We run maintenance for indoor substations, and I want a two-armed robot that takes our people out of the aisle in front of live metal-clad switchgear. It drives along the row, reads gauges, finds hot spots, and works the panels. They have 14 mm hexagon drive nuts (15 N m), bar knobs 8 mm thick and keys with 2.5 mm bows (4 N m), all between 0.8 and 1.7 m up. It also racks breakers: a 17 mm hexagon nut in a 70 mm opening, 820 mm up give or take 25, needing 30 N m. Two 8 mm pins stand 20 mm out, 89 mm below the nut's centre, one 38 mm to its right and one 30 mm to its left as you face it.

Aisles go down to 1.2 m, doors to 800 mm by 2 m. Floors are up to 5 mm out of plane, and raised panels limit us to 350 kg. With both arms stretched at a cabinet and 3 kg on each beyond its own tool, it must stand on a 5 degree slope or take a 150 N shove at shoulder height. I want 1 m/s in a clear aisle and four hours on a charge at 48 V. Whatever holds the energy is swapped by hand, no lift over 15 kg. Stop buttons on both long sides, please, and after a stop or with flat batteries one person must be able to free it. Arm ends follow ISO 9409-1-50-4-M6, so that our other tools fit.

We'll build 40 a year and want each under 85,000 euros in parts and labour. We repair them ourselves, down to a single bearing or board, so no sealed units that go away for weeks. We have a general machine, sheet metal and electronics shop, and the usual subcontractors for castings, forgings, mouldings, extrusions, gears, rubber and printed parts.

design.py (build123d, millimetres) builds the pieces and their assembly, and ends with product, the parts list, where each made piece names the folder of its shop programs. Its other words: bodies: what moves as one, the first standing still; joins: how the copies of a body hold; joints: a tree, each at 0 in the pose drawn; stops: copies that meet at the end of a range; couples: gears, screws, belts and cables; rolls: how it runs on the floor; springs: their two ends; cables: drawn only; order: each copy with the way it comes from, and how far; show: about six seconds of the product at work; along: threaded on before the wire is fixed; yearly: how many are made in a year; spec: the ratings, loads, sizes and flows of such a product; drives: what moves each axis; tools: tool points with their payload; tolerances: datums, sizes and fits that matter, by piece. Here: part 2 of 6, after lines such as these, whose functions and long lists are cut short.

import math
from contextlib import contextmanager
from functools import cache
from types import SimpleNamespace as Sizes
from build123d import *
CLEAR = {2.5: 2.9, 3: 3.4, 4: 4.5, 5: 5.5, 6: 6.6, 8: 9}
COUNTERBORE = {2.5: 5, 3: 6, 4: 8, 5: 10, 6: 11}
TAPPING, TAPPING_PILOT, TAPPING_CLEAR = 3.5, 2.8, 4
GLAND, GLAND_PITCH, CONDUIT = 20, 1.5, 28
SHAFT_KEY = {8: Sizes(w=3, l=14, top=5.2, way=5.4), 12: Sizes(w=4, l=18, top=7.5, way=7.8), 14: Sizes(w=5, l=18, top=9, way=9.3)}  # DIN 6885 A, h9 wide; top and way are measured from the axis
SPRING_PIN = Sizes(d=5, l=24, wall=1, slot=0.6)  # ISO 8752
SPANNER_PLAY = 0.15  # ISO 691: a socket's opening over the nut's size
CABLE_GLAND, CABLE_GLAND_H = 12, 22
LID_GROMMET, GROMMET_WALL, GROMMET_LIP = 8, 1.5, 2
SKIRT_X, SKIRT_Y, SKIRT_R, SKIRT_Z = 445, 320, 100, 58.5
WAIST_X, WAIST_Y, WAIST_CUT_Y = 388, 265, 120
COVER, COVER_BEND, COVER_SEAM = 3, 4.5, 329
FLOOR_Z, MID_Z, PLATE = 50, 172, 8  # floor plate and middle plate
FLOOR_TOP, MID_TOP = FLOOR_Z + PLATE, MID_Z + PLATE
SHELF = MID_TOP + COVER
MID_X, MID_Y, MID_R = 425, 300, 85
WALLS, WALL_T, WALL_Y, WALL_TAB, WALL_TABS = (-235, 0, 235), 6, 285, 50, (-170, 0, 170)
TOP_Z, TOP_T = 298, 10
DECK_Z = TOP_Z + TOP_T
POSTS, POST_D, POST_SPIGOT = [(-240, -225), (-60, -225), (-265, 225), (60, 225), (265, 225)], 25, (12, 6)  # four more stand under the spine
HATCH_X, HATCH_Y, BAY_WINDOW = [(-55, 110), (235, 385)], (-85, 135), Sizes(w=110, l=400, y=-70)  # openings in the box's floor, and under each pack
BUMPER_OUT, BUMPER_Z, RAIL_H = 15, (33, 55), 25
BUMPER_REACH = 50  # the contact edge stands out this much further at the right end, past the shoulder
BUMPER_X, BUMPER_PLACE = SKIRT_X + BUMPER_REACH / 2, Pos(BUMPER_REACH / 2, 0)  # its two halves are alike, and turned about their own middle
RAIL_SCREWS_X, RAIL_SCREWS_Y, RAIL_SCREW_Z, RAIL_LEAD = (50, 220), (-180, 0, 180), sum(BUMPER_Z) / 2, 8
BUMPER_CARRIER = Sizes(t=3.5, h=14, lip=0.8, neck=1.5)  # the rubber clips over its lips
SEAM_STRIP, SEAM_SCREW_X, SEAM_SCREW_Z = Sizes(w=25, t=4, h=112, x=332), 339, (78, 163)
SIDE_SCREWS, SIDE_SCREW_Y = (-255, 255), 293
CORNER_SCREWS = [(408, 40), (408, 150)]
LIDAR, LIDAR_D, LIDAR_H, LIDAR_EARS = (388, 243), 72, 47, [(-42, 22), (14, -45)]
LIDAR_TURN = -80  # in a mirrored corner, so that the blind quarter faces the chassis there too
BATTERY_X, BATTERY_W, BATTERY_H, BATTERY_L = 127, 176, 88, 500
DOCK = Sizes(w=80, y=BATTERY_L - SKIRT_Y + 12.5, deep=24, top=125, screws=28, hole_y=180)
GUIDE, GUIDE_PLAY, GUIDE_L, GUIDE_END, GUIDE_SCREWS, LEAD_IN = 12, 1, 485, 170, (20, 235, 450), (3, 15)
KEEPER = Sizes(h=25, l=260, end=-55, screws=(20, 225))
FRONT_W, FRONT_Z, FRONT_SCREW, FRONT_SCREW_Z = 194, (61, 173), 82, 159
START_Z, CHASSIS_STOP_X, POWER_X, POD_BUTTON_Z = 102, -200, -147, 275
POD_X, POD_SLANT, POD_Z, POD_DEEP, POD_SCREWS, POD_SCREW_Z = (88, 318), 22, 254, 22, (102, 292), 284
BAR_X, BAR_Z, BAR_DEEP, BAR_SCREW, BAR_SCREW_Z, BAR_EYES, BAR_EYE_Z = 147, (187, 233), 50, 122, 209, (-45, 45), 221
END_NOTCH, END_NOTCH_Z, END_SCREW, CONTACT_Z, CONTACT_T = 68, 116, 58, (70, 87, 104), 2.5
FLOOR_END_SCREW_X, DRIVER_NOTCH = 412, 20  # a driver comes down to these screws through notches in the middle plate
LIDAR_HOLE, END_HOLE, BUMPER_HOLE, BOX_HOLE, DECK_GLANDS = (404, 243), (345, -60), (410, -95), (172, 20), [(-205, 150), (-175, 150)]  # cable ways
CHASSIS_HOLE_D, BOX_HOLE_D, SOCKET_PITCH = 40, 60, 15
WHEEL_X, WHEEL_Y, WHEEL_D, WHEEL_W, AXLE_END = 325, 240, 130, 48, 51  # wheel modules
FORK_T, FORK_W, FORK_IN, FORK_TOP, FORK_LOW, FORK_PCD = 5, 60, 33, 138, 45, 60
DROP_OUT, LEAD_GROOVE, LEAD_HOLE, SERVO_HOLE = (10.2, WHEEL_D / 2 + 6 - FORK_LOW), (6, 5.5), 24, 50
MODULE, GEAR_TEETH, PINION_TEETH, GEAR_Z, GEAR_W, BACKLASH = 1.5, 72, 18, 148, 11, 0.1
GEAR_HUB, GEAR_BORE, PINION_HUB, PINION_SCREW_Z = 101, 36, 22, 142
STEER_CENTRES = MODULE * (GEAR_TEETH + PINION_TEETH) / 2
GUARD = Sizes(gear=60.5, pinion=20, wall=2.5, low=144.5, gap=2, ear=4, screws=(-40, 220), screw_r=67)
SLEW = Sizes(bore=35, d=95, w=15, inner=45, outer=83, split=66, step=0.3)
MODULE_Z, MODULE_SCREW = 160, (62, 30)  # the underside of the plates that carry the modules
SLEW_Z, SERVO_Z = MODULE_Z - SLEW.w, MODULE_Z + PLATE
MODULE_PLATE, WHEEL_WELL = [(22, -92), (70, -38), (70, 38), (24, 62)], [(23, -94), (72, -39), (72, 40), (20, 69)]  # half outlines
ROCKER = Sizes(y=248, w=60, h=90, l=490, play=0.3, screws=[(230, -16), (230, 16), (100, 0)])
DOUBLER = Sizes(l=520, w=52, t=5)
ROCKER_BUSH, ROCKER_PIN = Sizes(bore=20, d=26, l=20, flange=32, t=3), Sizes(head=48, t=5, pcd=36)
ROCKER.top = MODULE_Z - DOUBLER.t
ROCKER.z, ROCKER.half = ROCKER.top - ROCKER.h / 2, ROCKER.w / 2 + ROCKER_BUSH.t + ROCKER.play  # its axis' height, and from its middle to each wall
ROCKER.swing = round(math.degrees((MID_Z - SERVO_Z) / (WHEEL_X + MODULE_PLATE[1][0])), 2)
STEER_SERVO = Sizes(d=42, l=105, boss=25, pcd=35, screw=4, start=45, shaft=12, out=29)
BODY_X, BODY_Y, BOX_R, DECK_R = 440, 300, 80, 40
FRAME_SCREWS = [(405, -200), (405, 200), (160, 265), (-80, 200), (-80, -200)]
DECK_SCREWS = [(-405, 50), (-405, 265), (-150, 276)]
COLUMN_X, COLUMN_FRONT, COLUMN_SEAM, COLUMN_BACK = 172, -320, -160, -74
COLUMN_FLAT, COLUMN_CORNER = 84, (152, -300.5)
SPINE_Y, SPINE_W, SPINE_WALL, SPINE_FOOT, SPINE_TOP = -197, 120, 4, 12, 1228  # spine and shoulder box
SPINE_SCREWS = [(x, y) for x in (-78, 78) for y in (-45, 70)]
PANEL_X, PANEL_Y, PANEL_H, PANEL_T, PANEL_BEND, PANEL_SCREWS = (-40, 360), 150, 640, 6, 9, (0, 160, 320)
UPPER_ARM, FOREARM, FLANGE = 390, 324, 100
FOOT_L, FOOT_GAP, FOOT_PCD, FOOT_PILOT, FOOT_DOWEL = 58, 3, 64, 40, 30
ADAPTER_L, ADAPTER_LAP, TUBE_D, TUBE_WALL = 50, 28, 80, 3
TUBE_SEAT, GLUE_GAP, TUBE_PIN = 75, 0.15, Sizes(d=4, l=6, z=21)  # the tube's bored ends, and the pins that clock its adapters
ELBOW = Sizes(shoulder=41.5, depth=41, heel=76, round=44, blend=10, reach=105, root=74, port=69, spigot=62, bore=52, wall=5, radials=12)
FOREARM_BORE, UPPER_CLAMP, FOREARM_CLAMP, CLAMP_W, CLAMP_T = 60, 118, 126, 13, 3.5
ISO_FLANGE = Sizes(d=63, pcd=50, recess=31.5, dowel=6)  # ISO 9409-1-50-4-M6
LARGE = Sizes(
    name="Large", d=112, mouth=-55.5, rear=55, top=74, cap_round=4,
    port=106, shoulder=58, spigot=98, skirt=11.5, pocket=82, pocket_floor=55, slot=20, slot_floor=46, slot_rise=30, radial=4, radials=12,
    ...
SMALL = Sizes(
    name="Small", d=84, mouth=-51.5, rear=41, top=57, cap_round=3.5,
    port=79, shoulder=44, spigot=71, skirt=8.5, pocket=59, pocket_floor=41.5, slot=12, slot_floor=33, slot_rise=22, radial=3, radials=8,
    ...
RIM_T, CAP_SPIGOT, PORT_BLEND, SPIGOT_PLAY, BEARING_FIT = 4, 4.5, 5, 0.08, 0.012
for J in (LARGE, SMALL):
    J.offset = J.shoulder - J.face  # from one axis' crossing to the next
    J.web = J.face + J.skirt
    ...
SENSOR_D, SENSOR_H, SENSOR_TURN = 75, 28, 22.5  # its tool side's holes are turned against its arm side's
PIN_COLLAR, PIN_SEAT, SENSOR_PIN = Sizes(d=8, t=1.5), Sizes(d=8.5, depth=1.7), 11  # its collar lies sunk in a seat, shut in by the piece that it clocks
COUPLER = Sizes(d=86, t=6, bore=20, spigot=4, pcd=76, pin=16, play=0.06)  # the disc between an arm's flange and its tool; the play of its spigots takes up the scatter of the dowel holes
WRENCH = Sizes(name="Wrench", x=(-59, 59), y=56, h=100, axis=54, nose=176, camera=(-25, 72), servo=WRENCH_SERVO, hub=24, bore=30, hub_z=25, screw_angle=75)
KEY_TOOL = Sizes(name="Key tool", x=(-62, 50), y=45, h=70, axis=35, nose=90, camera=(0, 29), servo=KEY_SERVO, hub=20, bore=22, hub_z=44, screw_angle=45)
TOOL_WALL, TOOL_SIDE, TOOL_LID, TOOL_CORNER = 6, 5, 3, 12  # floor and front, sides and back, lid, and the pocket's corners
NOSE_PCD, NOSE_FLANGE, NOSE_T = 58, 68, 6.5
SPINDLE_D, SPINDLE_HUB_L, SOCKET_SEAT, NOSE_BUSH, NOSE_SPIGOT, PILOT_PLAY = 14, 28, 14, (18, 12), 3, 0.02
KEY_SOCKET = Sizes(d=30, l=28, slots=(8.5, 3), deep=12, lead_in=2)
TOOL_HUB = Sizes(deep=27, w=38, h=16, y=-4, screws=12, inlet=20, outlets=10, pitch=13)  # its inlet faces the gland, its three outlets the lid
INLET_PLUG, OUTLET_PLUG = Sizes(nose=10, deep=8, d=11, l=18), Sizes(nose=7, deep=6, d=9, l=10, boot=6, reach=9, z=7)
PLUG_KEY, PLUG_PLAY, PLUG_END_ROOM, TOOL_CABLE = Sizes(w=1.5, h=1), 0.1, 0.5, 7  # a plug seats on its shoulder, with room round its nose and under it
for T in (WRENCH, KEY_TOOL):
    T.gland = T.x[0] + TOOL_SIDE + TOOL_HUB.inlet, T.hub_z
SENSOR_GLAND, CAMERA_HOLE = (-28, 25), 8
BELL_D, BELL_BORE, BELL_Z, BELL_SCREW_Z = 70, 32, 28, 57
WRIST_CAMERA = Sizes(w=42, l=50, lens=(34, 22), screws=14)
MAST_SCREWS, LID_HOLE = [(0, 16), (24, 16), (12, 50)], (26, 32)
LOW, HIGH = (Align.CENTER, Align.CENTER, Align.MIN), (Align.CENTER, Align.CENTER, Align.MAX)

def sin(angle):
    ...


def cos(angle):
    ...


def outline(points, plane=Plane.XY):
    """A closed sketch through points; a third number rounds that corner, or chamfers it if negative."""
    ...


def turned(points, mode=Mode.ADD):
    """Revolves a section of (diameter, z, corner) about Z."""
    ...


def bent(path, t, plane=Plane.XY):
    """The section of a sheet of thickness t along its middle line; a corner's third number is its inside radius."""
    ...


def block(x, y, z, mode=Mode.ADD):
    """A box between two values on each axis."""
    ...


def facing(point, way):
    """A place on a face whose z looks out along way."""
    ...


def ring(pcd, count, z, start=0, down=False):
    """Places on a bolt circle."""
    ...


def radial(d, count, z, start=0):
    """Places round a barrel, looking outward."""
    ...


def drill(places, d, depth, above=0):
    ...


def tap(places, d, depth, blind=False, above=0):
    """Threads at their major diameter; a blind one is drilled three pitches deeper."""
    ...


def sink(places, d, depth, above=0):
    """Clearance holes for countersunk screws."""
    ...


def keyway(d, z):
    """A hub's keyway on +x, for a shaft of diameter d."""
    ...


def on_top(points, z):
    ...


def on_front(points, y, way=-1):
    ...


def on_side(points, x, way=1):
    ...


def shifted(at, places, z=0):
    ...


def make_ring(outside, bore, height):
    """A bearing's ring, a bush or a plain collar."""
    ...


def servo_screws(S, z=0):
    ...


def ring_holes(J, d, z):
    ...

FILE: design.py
# ---------------------------------------------------------------- arm links
def foot_dowel(z, down=False):
    """The dowel that clocks an arm on its cheek."""
    return ring(FOOT_PCD, 1, z, FOOT_DOWEL, down)


def make_arm_foot():
    J, end = LARGE, FOOT_L + LARGE.skirt - 0.5
    with BuildPart() as foot:
        turned([(24, -4, -0.5), (FOOT_PILOT - 0.05, -4, -0.5), (FOOT_PILOT - 0.05, 0), (J.port, 0, -0.5), (J.port, FOOT_L), (J.spigot - SPIGOT_PLAY, FOOT_L), (J.spigot - SPIGOT_PLAY, end, -0.5), (J.pocket, end, -0.5),
                (J.pocket, 10), (24, 10, -1)])
        drill(ring(FOOT_PCD, 6, 10), CLEAR[8], 10)
        drill(foot_dowel(10), ISO_FLANGE.dowel, 10)
        tap(ring_holes(J, J.spigot, FOOT_L + J.skirt / 2), J.radial, (J.spigot - J.pocket) / 2 + 1)
    return foot.part


def make_tube_adapter():
    J, lap, bore = LARGE, TUBE_SEAT - GLUE_GAP, TUBE_SEAT - 8
    with BuildPart() as adapter:
        turned([(J.spigot, 0, -0.4), (J.port, 0, -0.4), (J.port, 20, 12), (TUBE_D + 2, ADAPTER_L - 3), (TUBE_D + 2, ADAPTER_L, -0.4), (lap, ADAPTER_L), (lap, ADAPTER_L + ADAPTER_LAP, -0.6),
                (bore, ADAPTER_L + ADAPTER_LAP, -0.5), (bore, ADAPTER_L - 3), (J.spigot - 4, 18), (J.spigot - 4, J.skirt), (J.spigot, J.skirt)])
        sink(ring_holes(J, J.port, J.skirt / 2), J.radial, (J.port - J.spigot) / 2 + 0.5)
        drill(radial(lap, 1, ADAPTER_L + TUBE_PIN.z), TUBE_PIN.d, TUBE_PIN.l)
    return adapter.part


TUBE_L = UPPER_ARM - 2 * (LARGE.shoulder + ADAPTER_L)


def tube_pins():
    return radial(TUBE_D, 1, TUBE_PIN.z) + radial(TUBE_D, 1, TUBE_L - TUBE_PIN.z)


def make_upper_arm_tube():
    bore, deep = TUBE_D - 2 * TUBE_WALL, ADAPTER_LAP + 1
    with BuildPart() as tube:
        turned([(TUBE_SEAT, 0, -0.5), (TUBE_D, 0), (TUBE_D, TUBE_L), (TUBE_SEAT, TUBE_L, -0.5), (TUBE_SEAT, TUBE_L - deep), (bore, TUBE_L - deep), (bore, deep), (TUBE_SEAT, deep)])
        drill(tube_pins(), TUBE_PIN.d, TUBE_PIN.l)
    return tube.part


@cache
def elbow_body():
    """A tapering dome on z and a cone along x, blended."""
    with BuildPart() as body:
        turned([(0, -ELBOW.depth), (ELBOW.heel, -ELBOW.depth, ELBOW.round), (LARGE.port, ELBOW.shoulder), (0, ELBOW.shoulder)])
        dome = Rot(0, 0, 180) * body.part
    with BuildPart() as body:
        add(dome)
        revolve(outline([(0, 0), (0, ELBOW.root / 2), (ELBOW.reach, ELBOW.port / 2), (ELBOW.reach, 0)]), Axis.X)
        fillet(body.edges().filter_by(GeomType.BSPLINE), ELBOW.blend)
    return body.part


def forearm_holes(d):
    """The screws at the forearm's root."""
    return radial(d, ELBOW.radials, SMALL.skirt / 2, 180 / ELBOW.radials)


def elbow_holes(d):
    return shifted(Rot(0, 90, 0) * Pos(0, 0, ELBOW.reach), forearm_holes(d))


def make_elbow():
    J, top, end = LARGE, ELBOW.shoulder + LARGE.skirt - 0.5, ELBOW.reach + SMALL.skirt - 0.5
    with BuildPart() as elbow:
        add(elbow_body())
        turned([(0, ELBOW.shoulder), (J.spigot - SPIGOT_PLAY, ELBOW.shoulder), (J.spigot - SPIGOT_PLAY, top, -0.5), (0, top)])
        revolve(outline([(ELBOW.reach, 0), (ELBOW.reach, (ELBOW.spigot - SPIGOT_PLAY) / 2), (end, (ELBOW.spigot - SPIGOT_PLAY) / 2, -0.5), (end, 0)]), Axis.X)
        add(elbow_room(), mode=Mode.SUBTRACT)
        tap(ring_holes(J, J.spigot, ELBOW.shoulder + J.skirt / 2), J.radial, (J.spigot - J.pocket) / 2 + 1.5)
        tap(elbow_holes(ELBOW.spigot), SMALL.radial, (ELBOW.spigot - ELBOW.bore) / 2 + 1.5)
    return elbow.part


@cache
def elbow_room(past=1):
    """The cored hollow of the elbow, which narrows under both spigots."""
    w, mouth = ELBOW.wall, LARGE.pocket
    top, end = ELBOW.shoulder + LARGE.skirt + past, ELBOW.reach + SMALL.skirt + past
    with BuildPart() as room:
        turned([(0, w - ELBOW.depth), (ELBOW.heel - 1.6 * w, w - ELBOW.depth, ELBOW.round - w), (LARGE.port - 4 * w, ELBOW.shoulder - 28, 20), (mouth, ELBOW.shoulder - 3), (mouth, top), (0, top)])
        revolve(outline([(0, 0), (0, ELBOW.root / 2 - w), (ELBOW.reach - 20, ELBOW.port / 2 - w), (ELBOW.reach - 4, ELBOW.bore / 2), (end, ELBOW.bore / 2), (end, 0)]), Axis.X)
    return room.part


def forearm_length():
    return FOREARM - ELBOW.reach - SMALL.shoulder


def make_forearm_tube():
    J, length = SMALL, forearm_length()
    with BuildPart() as tube:
        turned([(ELBOW.spigot, 0, -0.4), (ELBOW.port, 0, -0.4), (ELBOW.port, length - 38), (J.port, length - 16), (J.port, length, -0.4), (J.spigot, length, -0.4), (J.spigot, length - J.skirt),
                (FOREARM_BORE, length - J.skirt), (FOREARM_BORE, J.skirt), (ELBOW.spigot, J.skirt)])
        sink(forearm_holes(ELBOW.port) + ring_holes(J, J.port, length - J.skirt / 2), J.radial, 4.6)
    return tube.part


def clamp_eye(d):
    """From a clamp's tube axis to its conduit eye, and to its screw."""
    return d / 2 + CLAMP_T + 10 + CONDUIT / 2 + CLAMP_T, d / 2 + CLAMP_T + 5


def make_conduit_clamp(d):
    eye, screw = clamp_eye(d)
    with BuildPart() as clamp:
        with BuildSketch(Plane.XY.offset(-CLAMP_W / 2)):
            Circle(d / 2 + CLAMP_T)
            with Locations((eye / 2, 0)):
                Rectangle(eye, 18)
            with Locations((eye, 0)):
                Circle(CONDUIT / 2 + CLAMP_T + 1)
                Circle(CONDUIT / 2 + 0.5, mode=Mode.SUBTRACT)
            Circle(d / 2 + 0.05, mode=Mode.SUBTRACT)
            with Locations((eye / 2, 0)):
                Rectangle(eye, 1.5, mode=Mode.SUBTRACT)
        extrude(amount=CLAMP_W)
        drill([facing((screw, 9, 0), (0, 1, 0))], TAPPING_CLEAR, 9)
        drill([facing((screw, 0, 0), (0, 1, 0))], TAPPING_PILOT, 9)
    return clamp.part


# ---------------------------------------------------------------- tools: z leaves the arm's flange, the nose runs along x
SENSOR_FACE = Pos(0, 0, SENSOR_H) * Rot(0, 0, SENSOR_TURN)


def tool_dowel(z, down=False):
    """The dowel that clocks a tool on the arm's flange."""
    return ring(ISO_FLANGE.pcd, 1, z, 270, down)


def flange_screws(z, down=False):
    return ring(ISO_FLANGE.pcd, 4, z, 45, down)


def make_force_sensor():
    with BuildPart() as sensor:
        turned([(0, -3), (ISO_FLANGE.recess - 0.05, -3, -0.5), (ISO_FLANGE.recess - 0.05, 0), (SENSOR_D, 0, -1.5), (SENSOR_D, 12), (SENSOR_D - 2, 13), (SENSOR_D, 14), (SENSOR_D, SENSOR_H, -1.5),
                (ISO_FLANGE.recess, SENSOR_H), (ISO_FLANGE.recess, SENSOR_H - 5), (0, SENSOR_H - 5)])
        drill(flange_screws(SENSOR_H), COUNTERBORE[6], SENSOR_H - 6)
        drill(flange_screws(SENSOR_H), CLEAR[6], SENSOR_H)
        tap(shifted(SENSOR_FACE, flange_screws(0)), 6, 12)
        drill(tool_dowel(0, True) + shifted(SENSOR_FACE, tool_dowel(0)), ISO_FLANGE.dowel, 6)
    return sensor.part


def tool_base_screws(T, z, down=False):
    """They stand beside the servo, so that a tool comes off its coupler whole once its lid is off."""
    return ring(COUPLER.pcd, 2, z, T.screw_angle, down) + ring(COUPLER.pcd, 2, z, -T.screw_angle, down)


def make_tool_coupler():
    """ISO 9409-1-50-4-M6 toward the arm; the same spigot and dowel locate either tool on it."""
    C, spigot = COUPLER, ISO_FLANGE.recess - COUPLER.play
    with BuildPart() as coupler:
        turned([(C.bore, -C.spigot), (spigot, -C.spigot, -0.5), (spigot, 0), (C.d, 0, -0.5), (C.d, C.t, -0.5), (spigot, C.t), (spigot, C.t + C.spigot, -0.5), (C.bore, C.t + C.spigot)])
        drill(flange_screws(C.t), CLEAR[6], C.t)
        drill(tool_dowel(C.t), ISO_FLANGE.dowel, C.t)
        drill(tool_dowel(0, True), PIN_SEAT.d, PIN_SEAT.depth)
        tap(tool_base_screws(WRENCH, C.t) + tool_base_screws(KEY_TOOL, C.t), 4, C.t)
    return coupler.part


def hub_place(T):
    return Pos(T.x[0] + TOOL_SIDE, 0, T.hub_z)


def hub_screws(x, z=0):
    return on_side([(TOOL_HUB.y + side * TOOL_HUB.screws, z) for side in (-1, 1)], x, -1)


def hub_inlet():
    return Pos(TOOL_HUB.inlet, TOOL_HUB.y + TOOL_HUB.w / 2) * Rot(-90, 0, 0)


def hub_outlets():
    return on_top([(TOOL_HUB.outlets, TOOL_HUB.y + k * TOOL_HUB.pitch) for k in (-1, 0, 1)], TOOL_HUB.h / 2)


def plug_nose(P, play=0):
    """What a plug puts into its socket, with a groove for the socket's key."""
    with BuildPart(mode=Mode.PRIVATE) as nose:
        Cylinder(P.nose / 2 - play, P.deep - (PLUG_END_ROOM if play else 0), align=HIGH)
        with Locations((-P.nose / 2, 0)):
            Box(2 * (PLUG_KEY.h + play), PLUG_KEY.w + 2 * play, P.deep, align=HIGH, mode=Mode.SUBTRACT)
    return nose.part


def make_tool_hub():
    """Its back lies on x = 0."""
    H = TOOL_HUB
    with BuildPart() as hub:
        block((0, H.deep), (H.y - H.w / 2, H.y + H.w / 2), (-H.h / 2, H.h / 2))
        chamfer(hub.edges().filter_by(Axis.Z), 1.5)
        tap(hub_screws(0), 3, 7)
        for P, sockets in ((INLET_PLUG, [hub_inlet()]), (OUTLET_PLUG, hub_outlets())):
            with Locations(*sockets):
                add(plug_nose(P), mode=Mode.SUBTRACT)
    return hub.part


def make_inlet_plug():
    """It is thin enough to come in through the conduit's gland."""
    P = INLET_PLUG
    with BuildPart() as plug:
        turned([(0, 0), (P.d, 0), (P.d, P.l - 6), (TOOL_CABLE + 1.5, P.l), (0, P.l)])
        add(plug_nose(P, PLUG_PLAY))
    return plug.part


def make_outlet_plug():
    P = OUTLET_PLUG
    with BuildPart() as plug:
        turned([(0, 0), (P.d, 0), (P.d, P.l + 0.5, -0.5), (0, P.l + 0.5)])
        with BuildSketch(Plane.YZ):
            with Locations((0, P.z)):
                Circle(P.boot / 2)
        extrude(amount=P.reach)
        add(plug_nose(P, PLUG_PLAY))
    return plug.part


def lid_screws(T, z):
    return on_top([(x, y) for x in (T.x[0] + 5.5, T.x[1] - 5.5) for y in (5.5 - T.y, T.y - 5.5)], z)


def nose_place(T):
    """The face of a tool's body that the nose stands on."""
    return Pos(T.x[1], 0, T.axis) * Rot(0, 90, 0)


def camera_screws(T, y):
    x, z = T.camera
    return on_front([(x, z - WRIST_CAMERA.screws), (x, z + WRIST_CAMERA.screws)], y)


def tool_gland(T):
    return facing((T.gland[0], T.y, T.gland[1]), (0, 1, 0))


def rib_plate_screws(x):
    return [facing((x, y, z), (-1, 0, 0)) for y, z in ((-30, 48), (30, 48))]


def tool_pocket(T):
    """Middle, length and width of the room for servo and hub."""
    back, front = T.x[0] + TOOL_SIDE, T.x[1] - TOOL_WALL
    return (back + front) / 2, front - back, 2 * (T.y - TOOL_SIDE)


def make_tool_body(T):
    S, floor, top = T.servo, COUPLER.t + TOOL_WALL, T.h - TOOL_LID
    with BuildPart() as body:
        block(T.x, (-T.y, T.y), (COUPLER.t, top))
        with BuildSketch(Plane.XY.offset(floor)):
            middle, length, width = tool_pocket(T)
            with Locations((middle, 0)):
                RectangleRounded(length, width, TOOL_CORNER)
        extrude(amount=top, mode=Mode.SUBTRACT)
        drill([Pos(0, 0, floor)], ISO_FLANGE.recess, TOOL_WALL)
        drill(tool_dowel(floor), ISO_FLANGE.dowel, TOOL_WALL)
        drill(flange_screws(floor), COUNTERBORE[6], TOOL_WALL)  # room for the heads of the coupler's screws
        drill(tool_base_screws(T, floor), CLEAR[4], TOOL_WALL)
        tap(lid_screws(T, top), 3, 7, blind=True)
        drill([nose_place(T)], S.boss + PILOT_PLAY, TOOL_WALL)  # one bore centres both the servo and the nose
        sink(shifted(nose_place(T), servo_screws(S)), S.screw, TOOL_WALL)
        tap(shifted(nose_place(T), ring(NOSE_PCD, 4, 0, 45)), 4, TOOL_WALL)
        tap([tool_gland(T)], GLAND, TOOL_SIDE + 1)
        tap(camera_screws(T, -T.y), 4, TOOL_SIDE)
        drill(on_front([T.camera], -T.y), CAMERA_HOLE, TOOL_SIDE)
        sink(hub_screws(T.x[0], T.hub_z), 3, TOOL_SIDE)
        tap(rib_plate_screws(T.x[0]) if T is WRENCH else on_front(MAST_SCREWS, T.y, 1), 4, TOOL_SIDE)
        if T is WRENCH:
            tap(on_front([SENSOR_GLAND], -T.y), CABLE_GLAND, TOOL_SIDE)
    return body.part


def make_tool_lid(T):
    with BuildPart() as lid:
        block(T.x, (-T.y, T.y), (0, TOOL_LID))
        sink(lid_screws(T, TOOL_LID), 3, TOOL_LID)
        if T is KEY_TOOL:
            drill([Pos(*LID_HOLE, TOOL_LID)], LID_GROMMET, TOOL_LID)
    return lid.part


def make_nose(T):
    if T is WRENCH:
        skin = [(40, NOSE_T), (40, 58), (48, 66), (48, 108), (36, 119), (36, 132), (48, 144), (48, 160), (24, T.nose - 3), (24, T.nose, -0.5)]
    else:
        skin = [(42, NOSE_T), (42, BELL_Z), (BELL_BORE - 0.05, BELL_Z), (BELL_BORE - 0.05, T.nose, -0.5)]
    (bush, deep), spigot, neck = NOSE_BUSH, T.servo.boss, SPINDLE_D + 2
    with BuildPart() as nose:
        turned([(T.bore, -NOSE_SPIGOT, -0.3), (spigot, -NOSE_SPIGOT, -0.4), (spigot, 0), (NOSE_FLANGE, 0, -0.5), (NOSE_FLANGE, NOSE_T, -0.5), *skin, (bush, T.nose, -0.4), (bush, T.nose - deep),
                (neck, T.nose - deep), (neck, T.nose - 20), (T.bore, T.nose - 20)])
        drill(ring(NOSE_PCD, 4, NOSE_T, 45), CLEAR[4], NOSE_T)
    return nose.part


def make_bell():
    """The fender round the key tool's nose."""
    with BuildPart() as bell:
        turned([(BELL_BORE, BELL_Z, -0.5), (42, BELL_Z), (BELL_D, BELL_SCREW_Z - 5), (BELL_D, BELL_SCREW_Z + 5, 6), (BELL_BORE + 3, KEY_TOOL.nose - 2), (BELL_BORE, KEY_TOOL.nose - 2)])
        tap(radial(BELL_D, 1, BELL_SCREW_Z, 180), 5, (BELL_D - BELL_BORE) / 2 + 1)
    return bell.part


def spindle_end(T):
    return T.nose + 15


def make_spindle(T):
    """It stands on the end of the servo's shaft, whose bearings take the tool's push."""
    end, seat, shaft = spindle_end(T), T.servo.out - TOOL_WALL, T.servo.shaft
    with BuildPart() as spindle:
        turned([(0, seat), (shaft + 0.02, seat), (shaft + 0.02, 1, -0.4), (T.hub, 1, -0.5), (T.hub, SPINDLE_HUB_L, -0.5), (SPINDLE_D - 0.05, SPINDLE_HUB_L, 1),
                (SPINDLE_D - 0.05, end, -0.5), (0, end)])
        keyway(shaft, (0, seat - 3))
        drill(radial(T.hub, 1, seat - 3), SHAFT_KEY[shaft].w + 0.5, 8)  # the slotting tool runs out here
        tap(radial(T.hub, 1, 9, 180), 4, 8)
        drill(radial(SPINDLE_D, 1, end - SOCKET_SEAT / 2), SPRING_PIN.d, SPINDLE_D)
    return spindle.part


def socket_blank(S):
    pilot = S.across + 0.1
    return [(S.bore + 0.1, 0, -0.4), (S.d, 0, -1), (S.d, S.l, -1.5), (pilot + 2 * S.funnel, S.l), (pilot, S.l - S.funnel)]


def make_socket(S):
    """A hexagon socket for a drive nut, with a funnel; it is pinned to the wrench's spindle."""
    with BuildPart() as socket:
        turned(socket_blank(S))
        with BuildSketch(Plane.XY.offset(S.l)):
            RegularPolygon((S.across + SPANNER_PLAY) / 2, 6, major_radius=False)
        extrude(amount=-S.deep, mode=Mode.SUBTRACT)
        drill(radial(S.d, 1, S.seat / 2), SPRING_PIN.d, S.d)
    return socket.part


def key_socket_blank():
    return [(0, SOCKET_SEAT), (SPINDLE_D + 0.1, SOCKET_SEAT), (SPINDLE_D + 0.1, 0, -0.4), (KEY_SOCKET.d, 0, -1), (KEY_SOCKET.d, KEY_SOCKET.l, -1.5), (0, KEY_SOCKET.l)]


def make_key_socket():
    """A fork of two crossed slots: the wide one goes over a switch's bar knob, the narrow one over a key's bow."""
    S = KEY_SOCKET
    with BuildPart() as socket:
        turned(key_socket_blank())
        for w, plane in zip(S.slots, (Plane.XZ, Plane.YZ)):
            flank = [(w / 2, S.l - S.deep), (w / 2, S.l - S.lead_in), (w / 2 + S.lead_in, S.l)]
            extrude(outline(flank + [(-x, z) for x, z in flank[::-1]], plane), S.d, both=True, mode=Mode.SUBTRACT)
        drill(radial(S.d, 1, SOCKET_SEAT / 2), SPRING_PIN.d, S.d)
    return socket.part


def make_wrist_camera():
    """Its foot lies on y = 0, and it looks along z."""
    w, length = WRIST_CAMERA.w, WRIST_CAMERA.l
    with BuildPart() as camera:
        block((-w / 2, w / 2), (-w, 0), (-length / 2, length / 2))
        fillet(camera.edges().filter_by(Axis.Z).group_by(Axis.Y)[0], 12)
        drill(on_front([(0, -WRIST_CAMERA.screws), (0, WRIST_CAMERA.screws)], -w), COUNTERBORE[4], w - 4)
        drill(on_front([(0, -WRIST_CAMERA.screws), (0, WRIST_CAMERA.screws)], -w), CLEAR[4], w)
    return camera.part


def make_camera_lens():
    d, length = WRIST_CAMERA.lens
    with BuildPart() as lens:
        turned([(0, 0), (d - 4, 0), (d - 4, 6), (d, 6), (d, length, -1), (d - 6, length), (d - 12, length - 4), (0, length - 3)])
    return lens.part


def make_rib_plate():
    """The waisted, ribbed guard on the back of the wrench."""
    y, h, x = WRENCH.y - 2, WRENCH.h - 4, WRENCH.x[0]
    with BuildPart() as plate:
        with BuildSketch(Plane.YZ.offset(x)) as face:
            with Locations((0, h / 2)):
                RectangleRounded(2 * y, h - 4, 6)
            with Locations((0, -84), (-y - 84, h / 2)):
                Circle(96, mode=Mode.SUBTRACT)
        extrude(amount=-3)
        with BuildSketch(Plane.YZ.offset(x - 3)):
            with Locations((0, h / 2)):
                for angle in (-41, 41):
                    Rectangle(2.4 * y, 4, rotation=angle)
            add(face.sketch_local, mode=Mode.INTERSECT)
        extrude(amount=-7)
        drill(rib_plate_screws(x - 3), CLEAR[4], 3)
    return plate.part


MAST_T, MAST_X, MAST_TOP, DEPTH_Z, DEPTH_SCREWS = 4, 98, 144, 80, (94, 130)


def mast_path():
    return [(-42, KEY_TOOL.y + MAST_T / 2), (MAST_X, KEY_TOOL.y + MAST_T / 2, 5), (MAST_X, KEY_TOOL.y - 38)]


def depth_screws(x):
    return [facing((x, KEY_TOOL.y - 24, z), (1, 0, 0)) for z in DEPTH_SCREWS]


def make_camera_mast():
    """A gusset on the key tool's side, folded at its front edge to carry the depth camera."""
    with BuildPart() as mast:
        extrude(bent(mast_path(), MAST_T), MAST_TOP)
        extrude(outline([(-10, 6), (36, 6), (74, DEPTH_Z), (MAST_X + 10, DEPTH_Z), (MAST_X + 10, MAST_TOP), (74, MAST_TOP), (44, 114), (-42, 96), (-42, 66), (-10, 66)], Plane.XZ), 100, both=True, mode=Mode.INTERSECT)
        drill(on_front(MAST_SCREWS, KEY_TOOL.y + MAST_T, 1), CLEAR[4], MAST_T)
        drill(depth_screws(MAST_X + MAST_T / 2), CLEAR[3], MAST_T)
    return mast.part


def make_depth_camera():
    x = MAST_X - MAST_T / 2
    with BuildPart() as camera:
        block((x - 25, x), (KEY_TOOL.y - 52, KEY_TOOL.y - 10), (DEPTH_Z, MAST_TOP))
        fillet(camera.edges().filter_by(Axis.Y).group_by(Axis.X)[0], 10)
        tap(depth_screws(x), 3, 6)
        drill([facing((x - 12, KEY_TOOL.y - 31 + y, MAST_TOP), (0, 0, 1)) for y in (-11, 11)], 10, 1.5)
    return camera.part


# ---------------------------------------------------------------- chassis
def wheel_places():
    """The front pair, then the rear. Each module's z is its steering axis; its steering motor stands toward the chassis' middle line."""
    return [Pos(x, y) * Rot(0, 0, 0 if y > 0 else 180) for y in (-WHEEL_Y, WHEEL_Y) for x in (-WHEEL_X, WHEEL_X)]


STEER_MOTOR = Pos(0, -STEER_CENTRES, SERVO_Z) * Rot(180, 0, 0)
ROCKER_PLACE = Pos(0, ROCKER.y, ROCKER.z) * Rot(0, -90, 0)
ROCKER_WALLS = [ROCKER.y + side * (ROCKER.half + WALL_T / 2) for side in (-1, 1)]
CHASSIS_UNITS = {  # size, place on the middle plate
    "Wheel driver": ((130, 90, 36), [(-150, -115), (156, -40), (-150, 110), (150, 110)]),
    "Main contactor": ((66, 46, 62), [(0, 120), (0, -120)]),
    "Pack combiner": ((120, 50, 40), [(-40, 230)]),
    "Main fuse": ((75, 30, 32), [(185, 240)]),
    "Distributor": ((165, 50, 40), [(-20, 10)]),
    "Chassis controller": ((126, 70, 30), [(-295, 35)]),
    "Brake resistor": ((110, 40, 22), [(310, 0)]),
}
CHASSIS_HOLES = [(-BATTERY_X, DOCK.hole_y), (BATTERY_X, DOCK.hole_y), END_HOLE, (-END_HOLE[0], END_HOLE[1])]


def unit_ears(w, z):
    return on_top([(-w / 2 - 8, 0), (w / 2 + 8, 0)], z)


def corner_places():
    """Each corner cover: its turn about z, and the side of that end on which it stands."""
    return [(turn, side) for side in (1, -1) for turn in (0, 180)]


def corner_screws(side, z):
    return on_top([(x, side * y) for x, y in CORNER_SCREWS], z)


def lidar_place(side, z):
    return Pos(LIDAR[0], side * LIDAR[1], z) * Rot(0, 0, LIDAR_TURN if side < 0 else 0)


def lidar_screws(side, z):
    return shifted(lidar_place(side, z), on_top(LIDAR_EARS, 0))


def side_screws(z):
    return on_top([(x, -SIDE_SCREW_Y) for x in SIDE_SCREWS], z)


def end_screws(z):
    return on_top([(FLOOR_END_SCREW_X, -END_SCREW), (FLOOR_END_SCREW_X, END_SCREW)], z)


def dock_screws(x):
    return [facing((x + dx, DOCK.y, FLOOR_Z), (0, 0, -1)) for dx in (-DOCK.screws, DOCK.screws)]


def guide_places():
    """A strip on each side of each pack; its z runs toward the front."""
    return [Pos(x + side * (BATTERY_W / 2 + GUIDE_PLAY + GUIDE / 2), GUIDE_END, FLOOR_TOP + GUIDE / 2) * Rot(90, 0, 0) for x in (-BATTERY_X, BATTERY_X) for side in (-1, 1)]


def guide_screws(under=0):
    return on_front([(0, z) for z in GUIDE_SCREWS], -GUIDE / 2 - under)


def floor_guide_screws():
    return [place for at in guide_places() for place in shifted(at, guide_screws(PLATE))]


def keeper_place(x):
    return Pos(x, KEEPER.end, MID_Z - KEEPER.h / 2) * Rot(90, 0, 0)


def keeper_screws(over=0):
    return on_front([(0, z) for z in KEEPER.screws], KEEPER.h / 2 + over, 1)


def middle_keeper_screws():
    return [place for x in (-BATTERY_X, BATTERY_X) for place in shifted(keeper_place(x), keeper_screws(PLATE))]


def module_screws(z):
    return [facing((i * MODULE_SCREW[0], j * MODULE_SCREW[1], z), (0, 0, -1)) for i in (-1, 1) for j in (-1, 1)]


def rocker_screws(z):
    return on_top([(side * x, ROCKER.y + y) for side in (-1, 1) for x, y in ROCKER.screws], z)


def rocker_pin_screws(y):
    return on_front([(side * ROCKER_PIN.pcd / 2, ROCKER.z) for side in (-1, 1)], y, 1)


def module_outline(half):
    return outline([(x, y, 8) for x, y in half] + [(-x, y, 8) for x, y in half[::-1]])


def guard_screws(z):
    return [ring(2 * GUARD.screw_r, 1, z, angle, down=True)[0] for angle in GUARD.screws]


def round_gears(gear, pinion):
    """The outline round two circles on the steering axis and on the pinion's."""
    lean = math.degrees(math.asin((gear - pinion) / STEER_CENTRES))
    flank = [(gear * cos(lean), -gear * sin(lean)), (pinion * cos(lean), -STEER_CENTRES - pinion * sin(lean))]
    with BuildSketch(mode=Mode.PRIVATE) as sketch:
        Circle(gear)
        with Locations((0, -STEER_CENTRES)):
            Circle(pinion)
        add(outline(flank + [(-x, y) for x, y in flank[::-1]]))
    return sketch.sketch


def both_ends(places):
    return places + shifted(Rot(0, 0, 180), places)

def tab_slots():
    with Locations(*[(x, y) for x in WALLS for y in WALL_TABS]):
        Rectangle(WALL_T + 0.2, WALL_TAB + 0.2, mode=Mode.SUBTRACT)
    with Locations(*[(x, y) for x in WALL_TABS for y in ROCKER_WALLS]):
        Rectangle(WALL_TAB + 0.2, WALL_T + 0.2, mode=Mode.SUBTRACT)


def make_floor_plate():
    """The wheel modules and the rocker go in, and come out for service, through its openings."""
    well = module_outline(WHEEL_WELL)
    with BuildPart() as plate:
        with BuildSketch(Plane.XY.offset(FLOOR_Z)):
            with Locations((BUMPER_REACH / 2, 0)):  # it runs on to the contact edge at the right end
                RectangleRounded(2 * (BUMPER_X - COVER), 2 * (SKIRT_Y - COVER), SKIRT_R - COVER)
            add([at * well for at in wheel_places()], mode=Mode.SUBTRACT)
            with Locations((0, ROCKER.y)):
                Rectangle(2 * WHEEL_X, 2 * ROCKER.half, mode=Mode.SUBTRACT)
            with Locations((-BATTERY_X, BAY_WINDOW.y), (BATTERY_X, BAY_WINDOW.y)):
                RectangleRounded(BAY_WINDOW.w, BAY_WINDOW.l, 20, mode=Mode.SUBTRACT)
            tab_slots()
        extrude(amount=PLATE)
        tap(both_ends(end_screws(FLOOR_TOP)), 5, PLATE)
        sink(dock_screws(-BATTERY_X) + dock_screws(BATTERY_X), 5, PLATE)
        sink(floor_guide_screws(), 4, PLATE)
        drill(both_ends([Pos(*BUMPER_HOLE, FLOOR_TOP)]), 12, PLATE)
    return plate.part


def tapered(w, length):
    """A strip's outline, with a lead-in on both sides of its front end."""
    half = [(w / 2, 0), (w / 2, length - LEAD_IN[1]), (w / 2 - LEAD_IN[0], length)]
    return half + [(-x, z) for x, z in half[::-1]]


def make_battery_guide():
    with BuildPart() as guide:
        extrude(outline(tapered(GUIDE, GUIDE_L), Plane.XZ), GUIDE / 2, both=True)
        tap(guide_screws(), 4, GUIDE)
    return guide.part


def make_battery_keeper():
    """It lies 1 over a pack, and keeps it level while it is drawn out."""
    with BuildPart() as keeper:
        extrude(outline(tapered(KEEPER.h, KEEPER.l), Plane.YZ), GUIDE / 2, both=True)
        tap(keeper_screws(), 4, 14, blind=True)
    return keeper.part


def wall_sketch(start, end):
    """A wall between floor and middle plate, with its tabs."""
    middle, h = (FLOOR_TOP + MID_Z) / 2, MID_Z - FLOOR_TOP
    with Locations(((start + end) / 2, middle)):
        Rectangle(end - start, h)
    with Locations(*[(along, middle) for along in WALL_TABS]):
        Rectangle(WALL_TAB, h + PLATE + 2)
    with Locations((-85, middle), (85, middle)):
        Circle(25, mode=Mode.SUBTRACT)


def make_cross_wall():
    with BuildPart() as wall:
        with BuildSketch(Plane.YZ.offset(-WALL_T / 2)):
            wall_sketch(-WALL_Y, ROCKER_WALLS[0] - WALL_T / 2)
        extrude(amount=WALL_T)
    return wall.part


def make_rocker_wall():
    with BuildPart() as wall:
        with BuildSketch(Plane.XZ.offset(-WALL_T / 2)):
            wall_sketch(WALLS[0] - WALL_T, WALLS[-1] + WALL_T)
        extrude(amount=WALL_T)
        drill(on_front([(0, ROCKER.z)], WALL_T / 2, 1), ROCKER_BUSH.bore, WALL_T)
        tap(rocker_pin_screws(WALL_T / 2), 5, WALL_T)
    return wall.part


def make_rocker_beam():
    """The rear wheels' swing axle, on which all four bear on a floor 6 out of plane. It is solid bar, and balances the arms."""
    with BuildPart() as beam:
        Box(ROCKER.h, ROCKER.w, ROCKER.l)
        drill(on_front([(0, 0)], ROCKER.w / 2, 1), ROCKER_BUSH.d, ROCKER.w)
        chamfer(beam.edges().filter_by(GeomType.CIRCLE), 0.8)
        tap(shifted(ROCKER_PLACE.inverse(), rocker_screws(ROCKER.top)), 8, 21, blind=True)
    return beam.part


def make_rocker_bush():
    B = ROCKER_BUSH
    with BuildPart() as bush:
        turned([(B.bore, B.t - B.l), (B.d, B.t - B.l, -0.5), (B.d, 0), (B.flange, 0), (B.flange, B.t), (B.bore, B.t, -0.5)])
    return bush.part


def make_rocker_pin():
    d, length = ROCKER_BUSH.bore - 0.04, 2 * (ROCKER.half + WALL_T) - 0.3
    with BuildPart() as pin:
        turned([(0, -length), (d, -length, -1), (d, 0), (ROCKER_PIN.head, 0, -0.5), (ROCKER_PIN.head, ROCKER_PIN.t, -0.5), (0, ROCKER_PIN.t)])
        drill(ring(ROCKER_PIN.pcd, 2, ROCKER_PIN.t), CLEAR[5], ROCKER_PIN.t)
    return pin.part


def module_holes(at, t):
    """What a plate of thickness t needs for one module."""
    drill([at * Pos(0, 0, MODULE_Z + t)], LEAD_HOLE, t)
    drill([at * STEER_MOTOR * Pos(0, 0, PLATE)], STEER_SERVO.boss + PILOT_PLAY, t)
    sink(shifted(at * STEER_MOTOR, servo_screws(STEER_SERVO, PLATE)) + shifted(at, ring(SLEW.inner, 4, MODULE_Z + t, 45)), 4, t)
    tap(shifted(at, guard_screws(MODULE_Z)), 4, t)


def make_module_plate():
    t = MID_Z - MODULE_Z
    with BuildPart() as plate:
        extrude(Pos(0, 0, MODULE_Z) * module_outline(MODULE_PLATE), t)
        module_holes(Pos(), t)
        drill([Pos(0, -STEER_CENTRES, MID_Z)], SERVO_HOLE + 2, MID_Z - SERVO_Z)
        drill(module_screws(MODULE_Z), CLEAR[6], t)
    return plate.part


def make_rocker_plate():
    end = module_outline(MODULE_PLATE)
    with BuildPart() as plate:
        with BuildSketch(Plane.XY.offset(MODULE_Z)):
            add([at * end for at in wheel_places()[2:]])
            with Locations((0, ROCKER.y)):
                Rectangle(2 * WHEEL_X, ROCKER.w + 2)
        extrude(amount=PLATE)
        for at in wheel_places()[2:]:
            module_holes(at, PLATE)
        sink(rocker_screws(SERVO_Z), 8, PLATE)
    return plate.part


def make_rocker_doubler():
    """It runs on past the beam's screws to where the rocker plate is wide. Clamped flat, it is fillet welded across both ends and stitched along both sides, 30 on and 30 off."""
    with BuildPart() as doubler:
        with BuildSketch(Plane.XY.offset(ROCKER.top)):
            with Locations((0, ROCKER.y)):
                RectangleRounded(DOUBLER.l, DOUBLER.w, 6)
        extrude(amount=DOUBLER.t)
        drill(rocker_screws(MODULE_Z), CLEAR[8], DOUBLER.t)
    return doubler.part


def make_middle_plate():
    with BuildPart() as plate:
        with BuildSketch(Plane.XY.offset(MID_Z)):
            RectangleRounded(2 * MID_X, 2 * MID_Y, MID_R)
            tab_slots()
            with Locations(*CHASSIS_HOLES):
                Circle(CHASSIS_HOLE_D / 2, mode=Mode.SUBTRACT)
            with Locations(*[at * Pos(DRIVER_NOTCH / 2, 0) for at in both_ends(end_screws(0))]):
                SlotCenterToCenter(DRIVER_NOTCH, DRIVER_NOTCH, mode=Mode.SUBTRACT)
        extrude(amount=PLATE)
        for at in wheel_places():
            drill([at * Pos(0, 0, MID_TOP)], LEAD_HOLE, PLATE)
            drill([at * Pos(0, -STEER_CENTRES, MID_TOP)], SERVO_HOLE, PLATE)
        tap([place for at in wheel_places()[:2] for place in shifted(at, module_screws(MID_Z))], 6, PLATE)
        drill(on_top(POSTS, MID_TOP) + spine_screws(MID_TOP), POST_SPIGOT[0] + 0.2, PLATE)
        sink(middle_keeper_screws(), 4, PLATE)
        drill(both_ends([Pos(LIDAR_HOLE[0], side * LIDAR_HOLE[1], MID_TOP) for side in (1, -1)]), 12, PLATE)
        for (w, _, _), points in CHASSIS_UNITS.values():
            tap([Pos(*p) * ear for p in points for ear in unit_ears(w, MID_TOP)], 4, PLATE)
        tap(both_ends(corner_screws(1, MID_TOP) + corner_screws(-1, MID_TOP) + lidar_screws(1, MID_TOP) + lidar_screws(-1, MID_TOP) + side_screws(MID_TOP)), 4, PLATE)
    return plate.part


def make_post():
    with BuildPart() as post:
        turned([(0, -POST_SPIGOT[1]), (POST_SPIGOT[0], -POST_SPIGOT[1], -0.5), (POST_SPIGOT[0], 0), (POST_D, 0), (POST_D, TOP_Z - MID_TOP), (0, TOP_Z - MID_TOP)])
        tap([Pos(0, 0, TOP_Z - MID_TOP)], 8, 18, blind=True)
    return post.part


def spine_screws(z):
    return on_top([(COLUMN_X + x, SPINE_Y + y) for x, y in SPINE_SCREWS], z)


def deck_screws(side, z):
    return on_top([(x, side * y) for x, y in DECK_SCREWS], z)


def panel_screws(z):
    return on_top([(x, PANEL_Y + 38) for x in PANEL_SCREWS], z)


def make_top_plate():
    corner, front = COLUMN_CORNER[0], COLUMN_FRONT
    with BuildPart() as plate:
        extrude(outline([(-BODY_X, -BODY_Y, DECK_R), (COLUMN_X - corner, -BODY_Y, 10), (COLUMN_X - COLUMN_FLAT, front, 10), (COLUMN_X + COLUMN_FLAT, front, 10), (COLUMN_X + corner, -BODY_Y, 10),
                         (BODY_X, -BODY_Y, BOX_R), (BODY_X, BODY_Y, BOX_R), (-BODY_X, BODY_Y, DECK_R)], Plane.XY.offset(TOP_Z)), TOP_T)
        drill(on_top([(COLUMN_X, SPINE_Y), BOX_HOLE], DECK_Z), BOX_HOLE_D, TOP_T)
        with BuildSketch(Plane.XY.offset(TOP_Z)):  # the chassis' units are reached from the box through these
            for left, right in HATCH_X:
                with Locations(((left + right) / 2, sum(HATCH_Y) / 2)):
                    RectangleRounded(right - left, HATCH_Y[1] - HATCH_Y[0], 20)
        extrude(amount=TOP_T, mode=Mode.SUBTRACT)
        tap(on_top(DECK_GLANDS, DECK_Z), CABLE_GLAND, TOP_T)
        sink(on_top(POSTS, DECK_Z), 8, TOP_T)
        drill(spine_screws(DECK_Z), CLEAR[8], TOP_T)
        tap(on_top(FRAME_SCREWS, DECK_Z) + panel_screws(DECK_Z) + shifted(CROSS_PLACE, trim_screws(0)), 5, TOP_T)
        tap(deck_screws(1, DECK_Z) + deck_screws(-1, DECK_Z), 4, TOP_T)
    return plate.part


def rail_screws(out):
    """From outside, through the contact edge's carrier into the rail."""
    sides = [place for side in (-1, 1) for place in on_front([(x, RAIL_SCREW_Z) for x in RAIL_SCREWS_X], side * (SKIRT_Y + out), side)]
    return sides + on_side([(y, RAIL_SCREW_Z) for y in RAIL_SCREWS_Y], BUMPER_X + out)


def rail_lead_hole(out=0):
    return on_side([(BUMPER_HOLE[1], RAIL_SCREW_Z)], BUMPER_X + out)


def rail_path():
    x, y = BUMPER_X - COVER / 2, SKIRT_Y - COVER / 2
    return [(0.5, -y), (x, -y, SKIRT_R - COVER), (x, y, SKIRT_R - COVER), (0.5, y)]


def make_bumper_rail():
    """Half of the band round the floor plate that backs the contact edge over its whole height."""
    with BuildPart() as rail:
        extrude(bent(rail_path(), COVER, Plane.XY.offset(FLOOR_TOP - RAIL_H)), RAIL_H)
        tap(rail_screws(0), 3, COVER)
        drill(rail_lead_hole(), RAIL_LEAD, COVER)
    return rail.part


def round_skirt(inner, outer, h, mode=Mode.ADD):
    """A band round the skirt at the bumper's height, between two distances from it."""
    with BuildSketch(Plane.XY.offset(RAIL_SCREW_Z), mode=Mode.PRIVATE) as band:
        for out, how in ((outer, Mode.ADD), (inner, Mode.SUBTRACT)):
            RectangleRounded(2 * (BUMPER_X + out), 2 * (SKIRT_Y + out), SKIRT_R + out, mode=how)
    extrude(band.sketch, h / 2, both=True, mode=mode)


def carrier_band():
    C = BUMPER_CARRIER
    with BuildPart(mode=Mode.PRIVATE) as band:
        round_skirt(0, C.neck, C.h - 2 * C.lip)
        round_skirt(C.neck, C.t, C.h)
    return band.part


def make_bumper_carrier():
    with BuildPart() as carrier:
        add(carrier_band())
        split(bisect_by=Plane.YZ.offset(0.5))
        sink(rail_screws(BUMPER_CARRIER.t), 3, BUMPER_CARRIER.t)
        drill(rail_lead_hole(BUMPER_CARRIER.t), RAIL_LEAD, BUMPER_CARRIER.t)
    return carrier.part


def make_bumper():
    """Half of the contact edge round the foot of the skirt. It stands out past the packs' handles, and lies below their way out."""
    h = BUMPER_Z[1] - BUMPER_Z[0]
    with BuildPart() as edge:
        with BuildSketch(Plane.XY.offset(BUMPER_Z[0])):
            RectangleRounded(2 * (BUMPER_X + BUMPER_OUT), 2 * (SKIRT_Y + BUMPER_OUT), SKIRT_R + BUMPER_OUT)
        extrude(amount=h)
        fillet(edge.edges().group_by(Axis.Z)[0] + edge.edges().group_by(Axis.Z)[-1], 7)
        with BuildSketch(Plane.XY.offset(BUMPER_Z[0])):
            RectangleRounded(2 * BUMPER_X, 2 * SKIRT_Y, SKIRT_R)
        extrude(amount=h, mode=Mode.SUBTRACT)
        add(carrier_band(), mode=Mode.SUBTRACT)
        split(bisect_by=Plane.YZ.offset(0.5))
    return edge.part


SEAM_PLACE = Pos(SEAM_STRIP.x, 0, FLOOR_TOP)


def seam_screws(side, y=SKIRT_Y):
    return on_front([(SEAM_SCREW_X, z) for z in SEAM_SCREW_Z], side * y, side)


def make_seam_strip():
    """It stands behind the seam between a side cover and a corner cover, and takes the corner's screws."""
    with BuildPart() as strip:
        Box(SEAM_STRIP.w, SEAM_STRIP.t, SEAM_STRIP.h, align=LOW)
        tap(shifted(SEAM_PLACE.inverse(), seam_screws(1, SEAM_STRIP.t / 2)), 3, SEAM_STRIP.t)
    return strip.part


# ---------------------------------------------------------------- wheel modules
def gear_outline(teeth, z):
    """Involute teeth of 20 degrees, one of them on +x."""
    # The hob cuts true involutes; each flank is drawn as three chords
    pitch = MODULE * teeth / 2
    base, tip, root = pitch * cos(20), pitch + MODULE, pitch - 1.25 * MODULE
    involute = lambda r: math.tan(math.acos(min(base / r, 1))) - math.acos(min(base / r, 1))
    half = lambda r: (math.pi * MODULE / 2 - BACKLASH) / 2 / pitch + involute(pitch) - involute(r)
    start = max(base, root)
    radii = [root] * (root < base) + [start + (tip - start) * k / 3 for k in range(4)]
    tooth = [(r, -half(r)) for r in radii] + [(r, half(r)) for r in radii[::-1]]
    return outline([(r * math.cos(a + 2 * math.pi * k / teeth), r * math.sin(a + 2 * math.pi * k / teeth)) for k in range(teeth) for r, a in tooth], Plane.XY.offset(z))


def gear_blank():
    """A cup round the slewing ring, which brings the teeth up to the servo's bearing."""
    tip, seat, top = MODULE * (GEAR_TEETH + 2), SLEW.d + 0.03, GEAR_Z + GEAR_W
    return [(GEAR_BORE, FORK_TOP, -0.5), (GEAR_HUB, FORK_TOP, -0.5), (GEAR_HUB, GEAR_Z), (tip, GEAR_Z), (tip, top), (seat, top, -0.5), (seat, SLEW_Z), (GEAR_BORE, SLEW_Z)]


def pinion_blank():
    tip, bore, top = MODULE * (PINION_TEETH + 2), STEER_SERVO.shaft + 0.02, GEAR_Z + GEAR_W
    return [(bore, FORK_TOP, -0.3), (PINION_HUB, FORK_TOP, -0.5), (PINION_HUB, GEAR_Z), (tip, GEAR_Z), (tip, top), (bore, top, -0.4)]


def fork_screws(z):
    return ring(FORK_PCD, 4, z, 45, down=True)


def make_steering_gear():
    with BuildPart() as gear:
        extrude(gear_outline(GEAR_TEETH, FORK_TOP), 30)
        turned(gear_blank(), Mode.INTERSECT)
        tap(ring(SLEW.outer, 4, SLEW_Z, 45), 4, SLEW_Z - FORK_TOP)
        tap(fork_screws(FORK_TOP), 5, SLEW_Z - FORK_TOP)
        block((-LEAD_GROOVE[0] / 2, LEAD_GROOVE[0] / 2), (0, GEAR_HUB), (FORK_TOP, FORK_TOP + LEAD_GROOVE[1]), Mode.SUBTRACT)  # the motor's lead crosses over the fork's crown in this groove
    return gear.part


def make_steering_pinion():
    with BuildPart() as pinion:
        extrude(gear_outline(PINION_TEETH, FORK_TOP), 30)
        turned(pinion_blank(), Mode.INTERSECT)
        keyway(STEER_SERVO.shaft, (FORK_TOP, MID_Z))
        tap(radial(PINION_HUB, 1, PINION_SCREW_Z, 180), 4, 8)
    return pinion.part


def make_steering_guard():
    with BuildPart() as guard:
        extrude(Pos(0, 0, GUARD.low) * round_gears(GUARD.gear, GUARD.pinion), MODULE_Z - GUARD.low)
        with BuildSketch(Plane.XY.offset(MODULE_Z)):
            for angle in GUARD.screws:
                with Locations(Rot(0, 0, angle) * Pos(GUARD.screw_r - 5, 0)):
                    SlotCenterToCenter(10, 12)
        extrude(amount=-GUARD.ear)
        extrude(Pos(0, 0, GUARD.low + GUARD.wall) * round_gears(GUARD.gear - GUARD.wall, GUARD.pinion - GUARD.wall), MID_Z, mode=Mode.SUBTRACT)
        for y, hub in ((0, GEAR_HUB), (-STEER_CENTRES, PINION_HUB)):
            drill([Pos(0, y, GUARD.low + GUARD.wall)], hub + GUARD.gap, GUARD.wall)
        drill(guard_screws(MODULE_Z - GUARD.ear), CLEAR[4], GUARD.ear)
    return guard.part


def fork_path():
    y, z = FORK_IN + FORK_T / 2, FORK_TOP - FORK_T / 2
    return [(-y, FORK_LOW), (-y, z, 5), (y, z, 5), (y, FORK_LOW)]


def make_fork():
    with BuildPart() as fork:
        extrude(bent(fork_path(), FORK_T, Plane.YZ), FORK_W / 2, both=True)
        with BuildSketch(Plane.XZ):  # drop-outs for the axle's flats
            with Locations((0, FORK_LOW)):
                Rectangle(DROP_OUT[0], 2 * DROP_OUT[1])
        extrude(amount=50, both=True, mode=Mode.SUBTRACT)
        sink(fork_screws(FORK_TOP - FORK_T), 5, FORK_T)
    return fork.part


def make_wheel_axle():
    with BuildPart() as axle:
        turned([(0, -AXLE_END), (12, -AXLE_END), (12, -FORK_IN), (24, -FORK_IN), (24, -18), (84, -18), (84, 18), (24, 18), (24, FORK_IN), (12, FORK_IN), (12, AXLE_END), (0, AXLE_END)])
        for side in (-1, 1):
            for end in (-1, 1):
                block((side * 5, side * 7), (-7, 7), (end * FORK_IN, end * (FORK_IN + FORK_T)), Mode.SUBTRACT)
    return axle.part


def make_wheel():
    w = WHEEL_W / 2
    with BuildPart() as wheel:
        turned([(24.1, -w), (WHEEL_D, -w, 8), (WHEEL_D, w, 8), (24.1, w), (24.1, 18.1), (85, 18.1), (85, -18.1), (24.1, -18.1)])
    return wheel.part


def make_slewing_ring(outer):
    w = SLEW.w - SLEW.step
    with BuildPart() as part:
        add(make_ring(SLEW.d, SLEW.split + 0.1, w) if outer else Pos(0, 0, SLEW.step) * make_ring(SLEW.split, SLEW.bore, w))
        if outer:
            drill(ring(SLEW.outer, 8, w), COUNTERBORE[4], 4.4)
        drill(ring(SLEW.outer if outer else SLEW.inner, 8, SLEW.w), CLEAR[4] if outer else 4, SLEW.w)
    return part.part


# ---------------------------------------------------------------- chassis covers
def side_cover_path():
    y, z, waist = COVER / 2 - SKIRT_Y, SHELF - COVER / 2, COVER / 2 - WAIST_Y
    return [(y, SKIRT_Z), (y, z, COVER_BEND), (waist, z, COVER_BEND), (waist, TOP_Z - 0.5)]


def battery_front_screws(x, y):
    return on_front([(x - FRONT_SCREW, FRONT_SCREW_Z), (x + FRONT_SCREW, FRONT_SCREW_Z)], y)


def pod_screws(side, y):
    return on_front([(side * x, POD_SCREW_Z) for x in POD_SCREWS], y)


def bar_screws(y):
    return on_front([(-BAR_SCREW, BAR_SCREW_Z), (BAR_SCREW, BAR_SCREW_Z)], y)


def clinch_places():
    """The nuts behind the front side cover."""
    places = battery_front_screws(-BATTERY_X, COVER - SKIRT_Y) + battery_front_screws(BATTERY_X, COVER - SKIRT_Y) + bar_screws(COVER - WAIST_Y)
    return [at * Rot(180, 0, 0) for at in places]


def pod_buttons(y):
    return on_front([(CHASSIS_STOP_X, POD_BUTTON_Z), (POWER_X, POD_BUTTON_Z)], y)


def eye_windows(y, wall, z):
    """The windows of a pair of range sensors."""
    for x in BAR_EYES:
        block((x - 8.2, x + 8.2), (y, y + wall), (z - 5.2, z + 5.2), Mode.SUBTRACT)
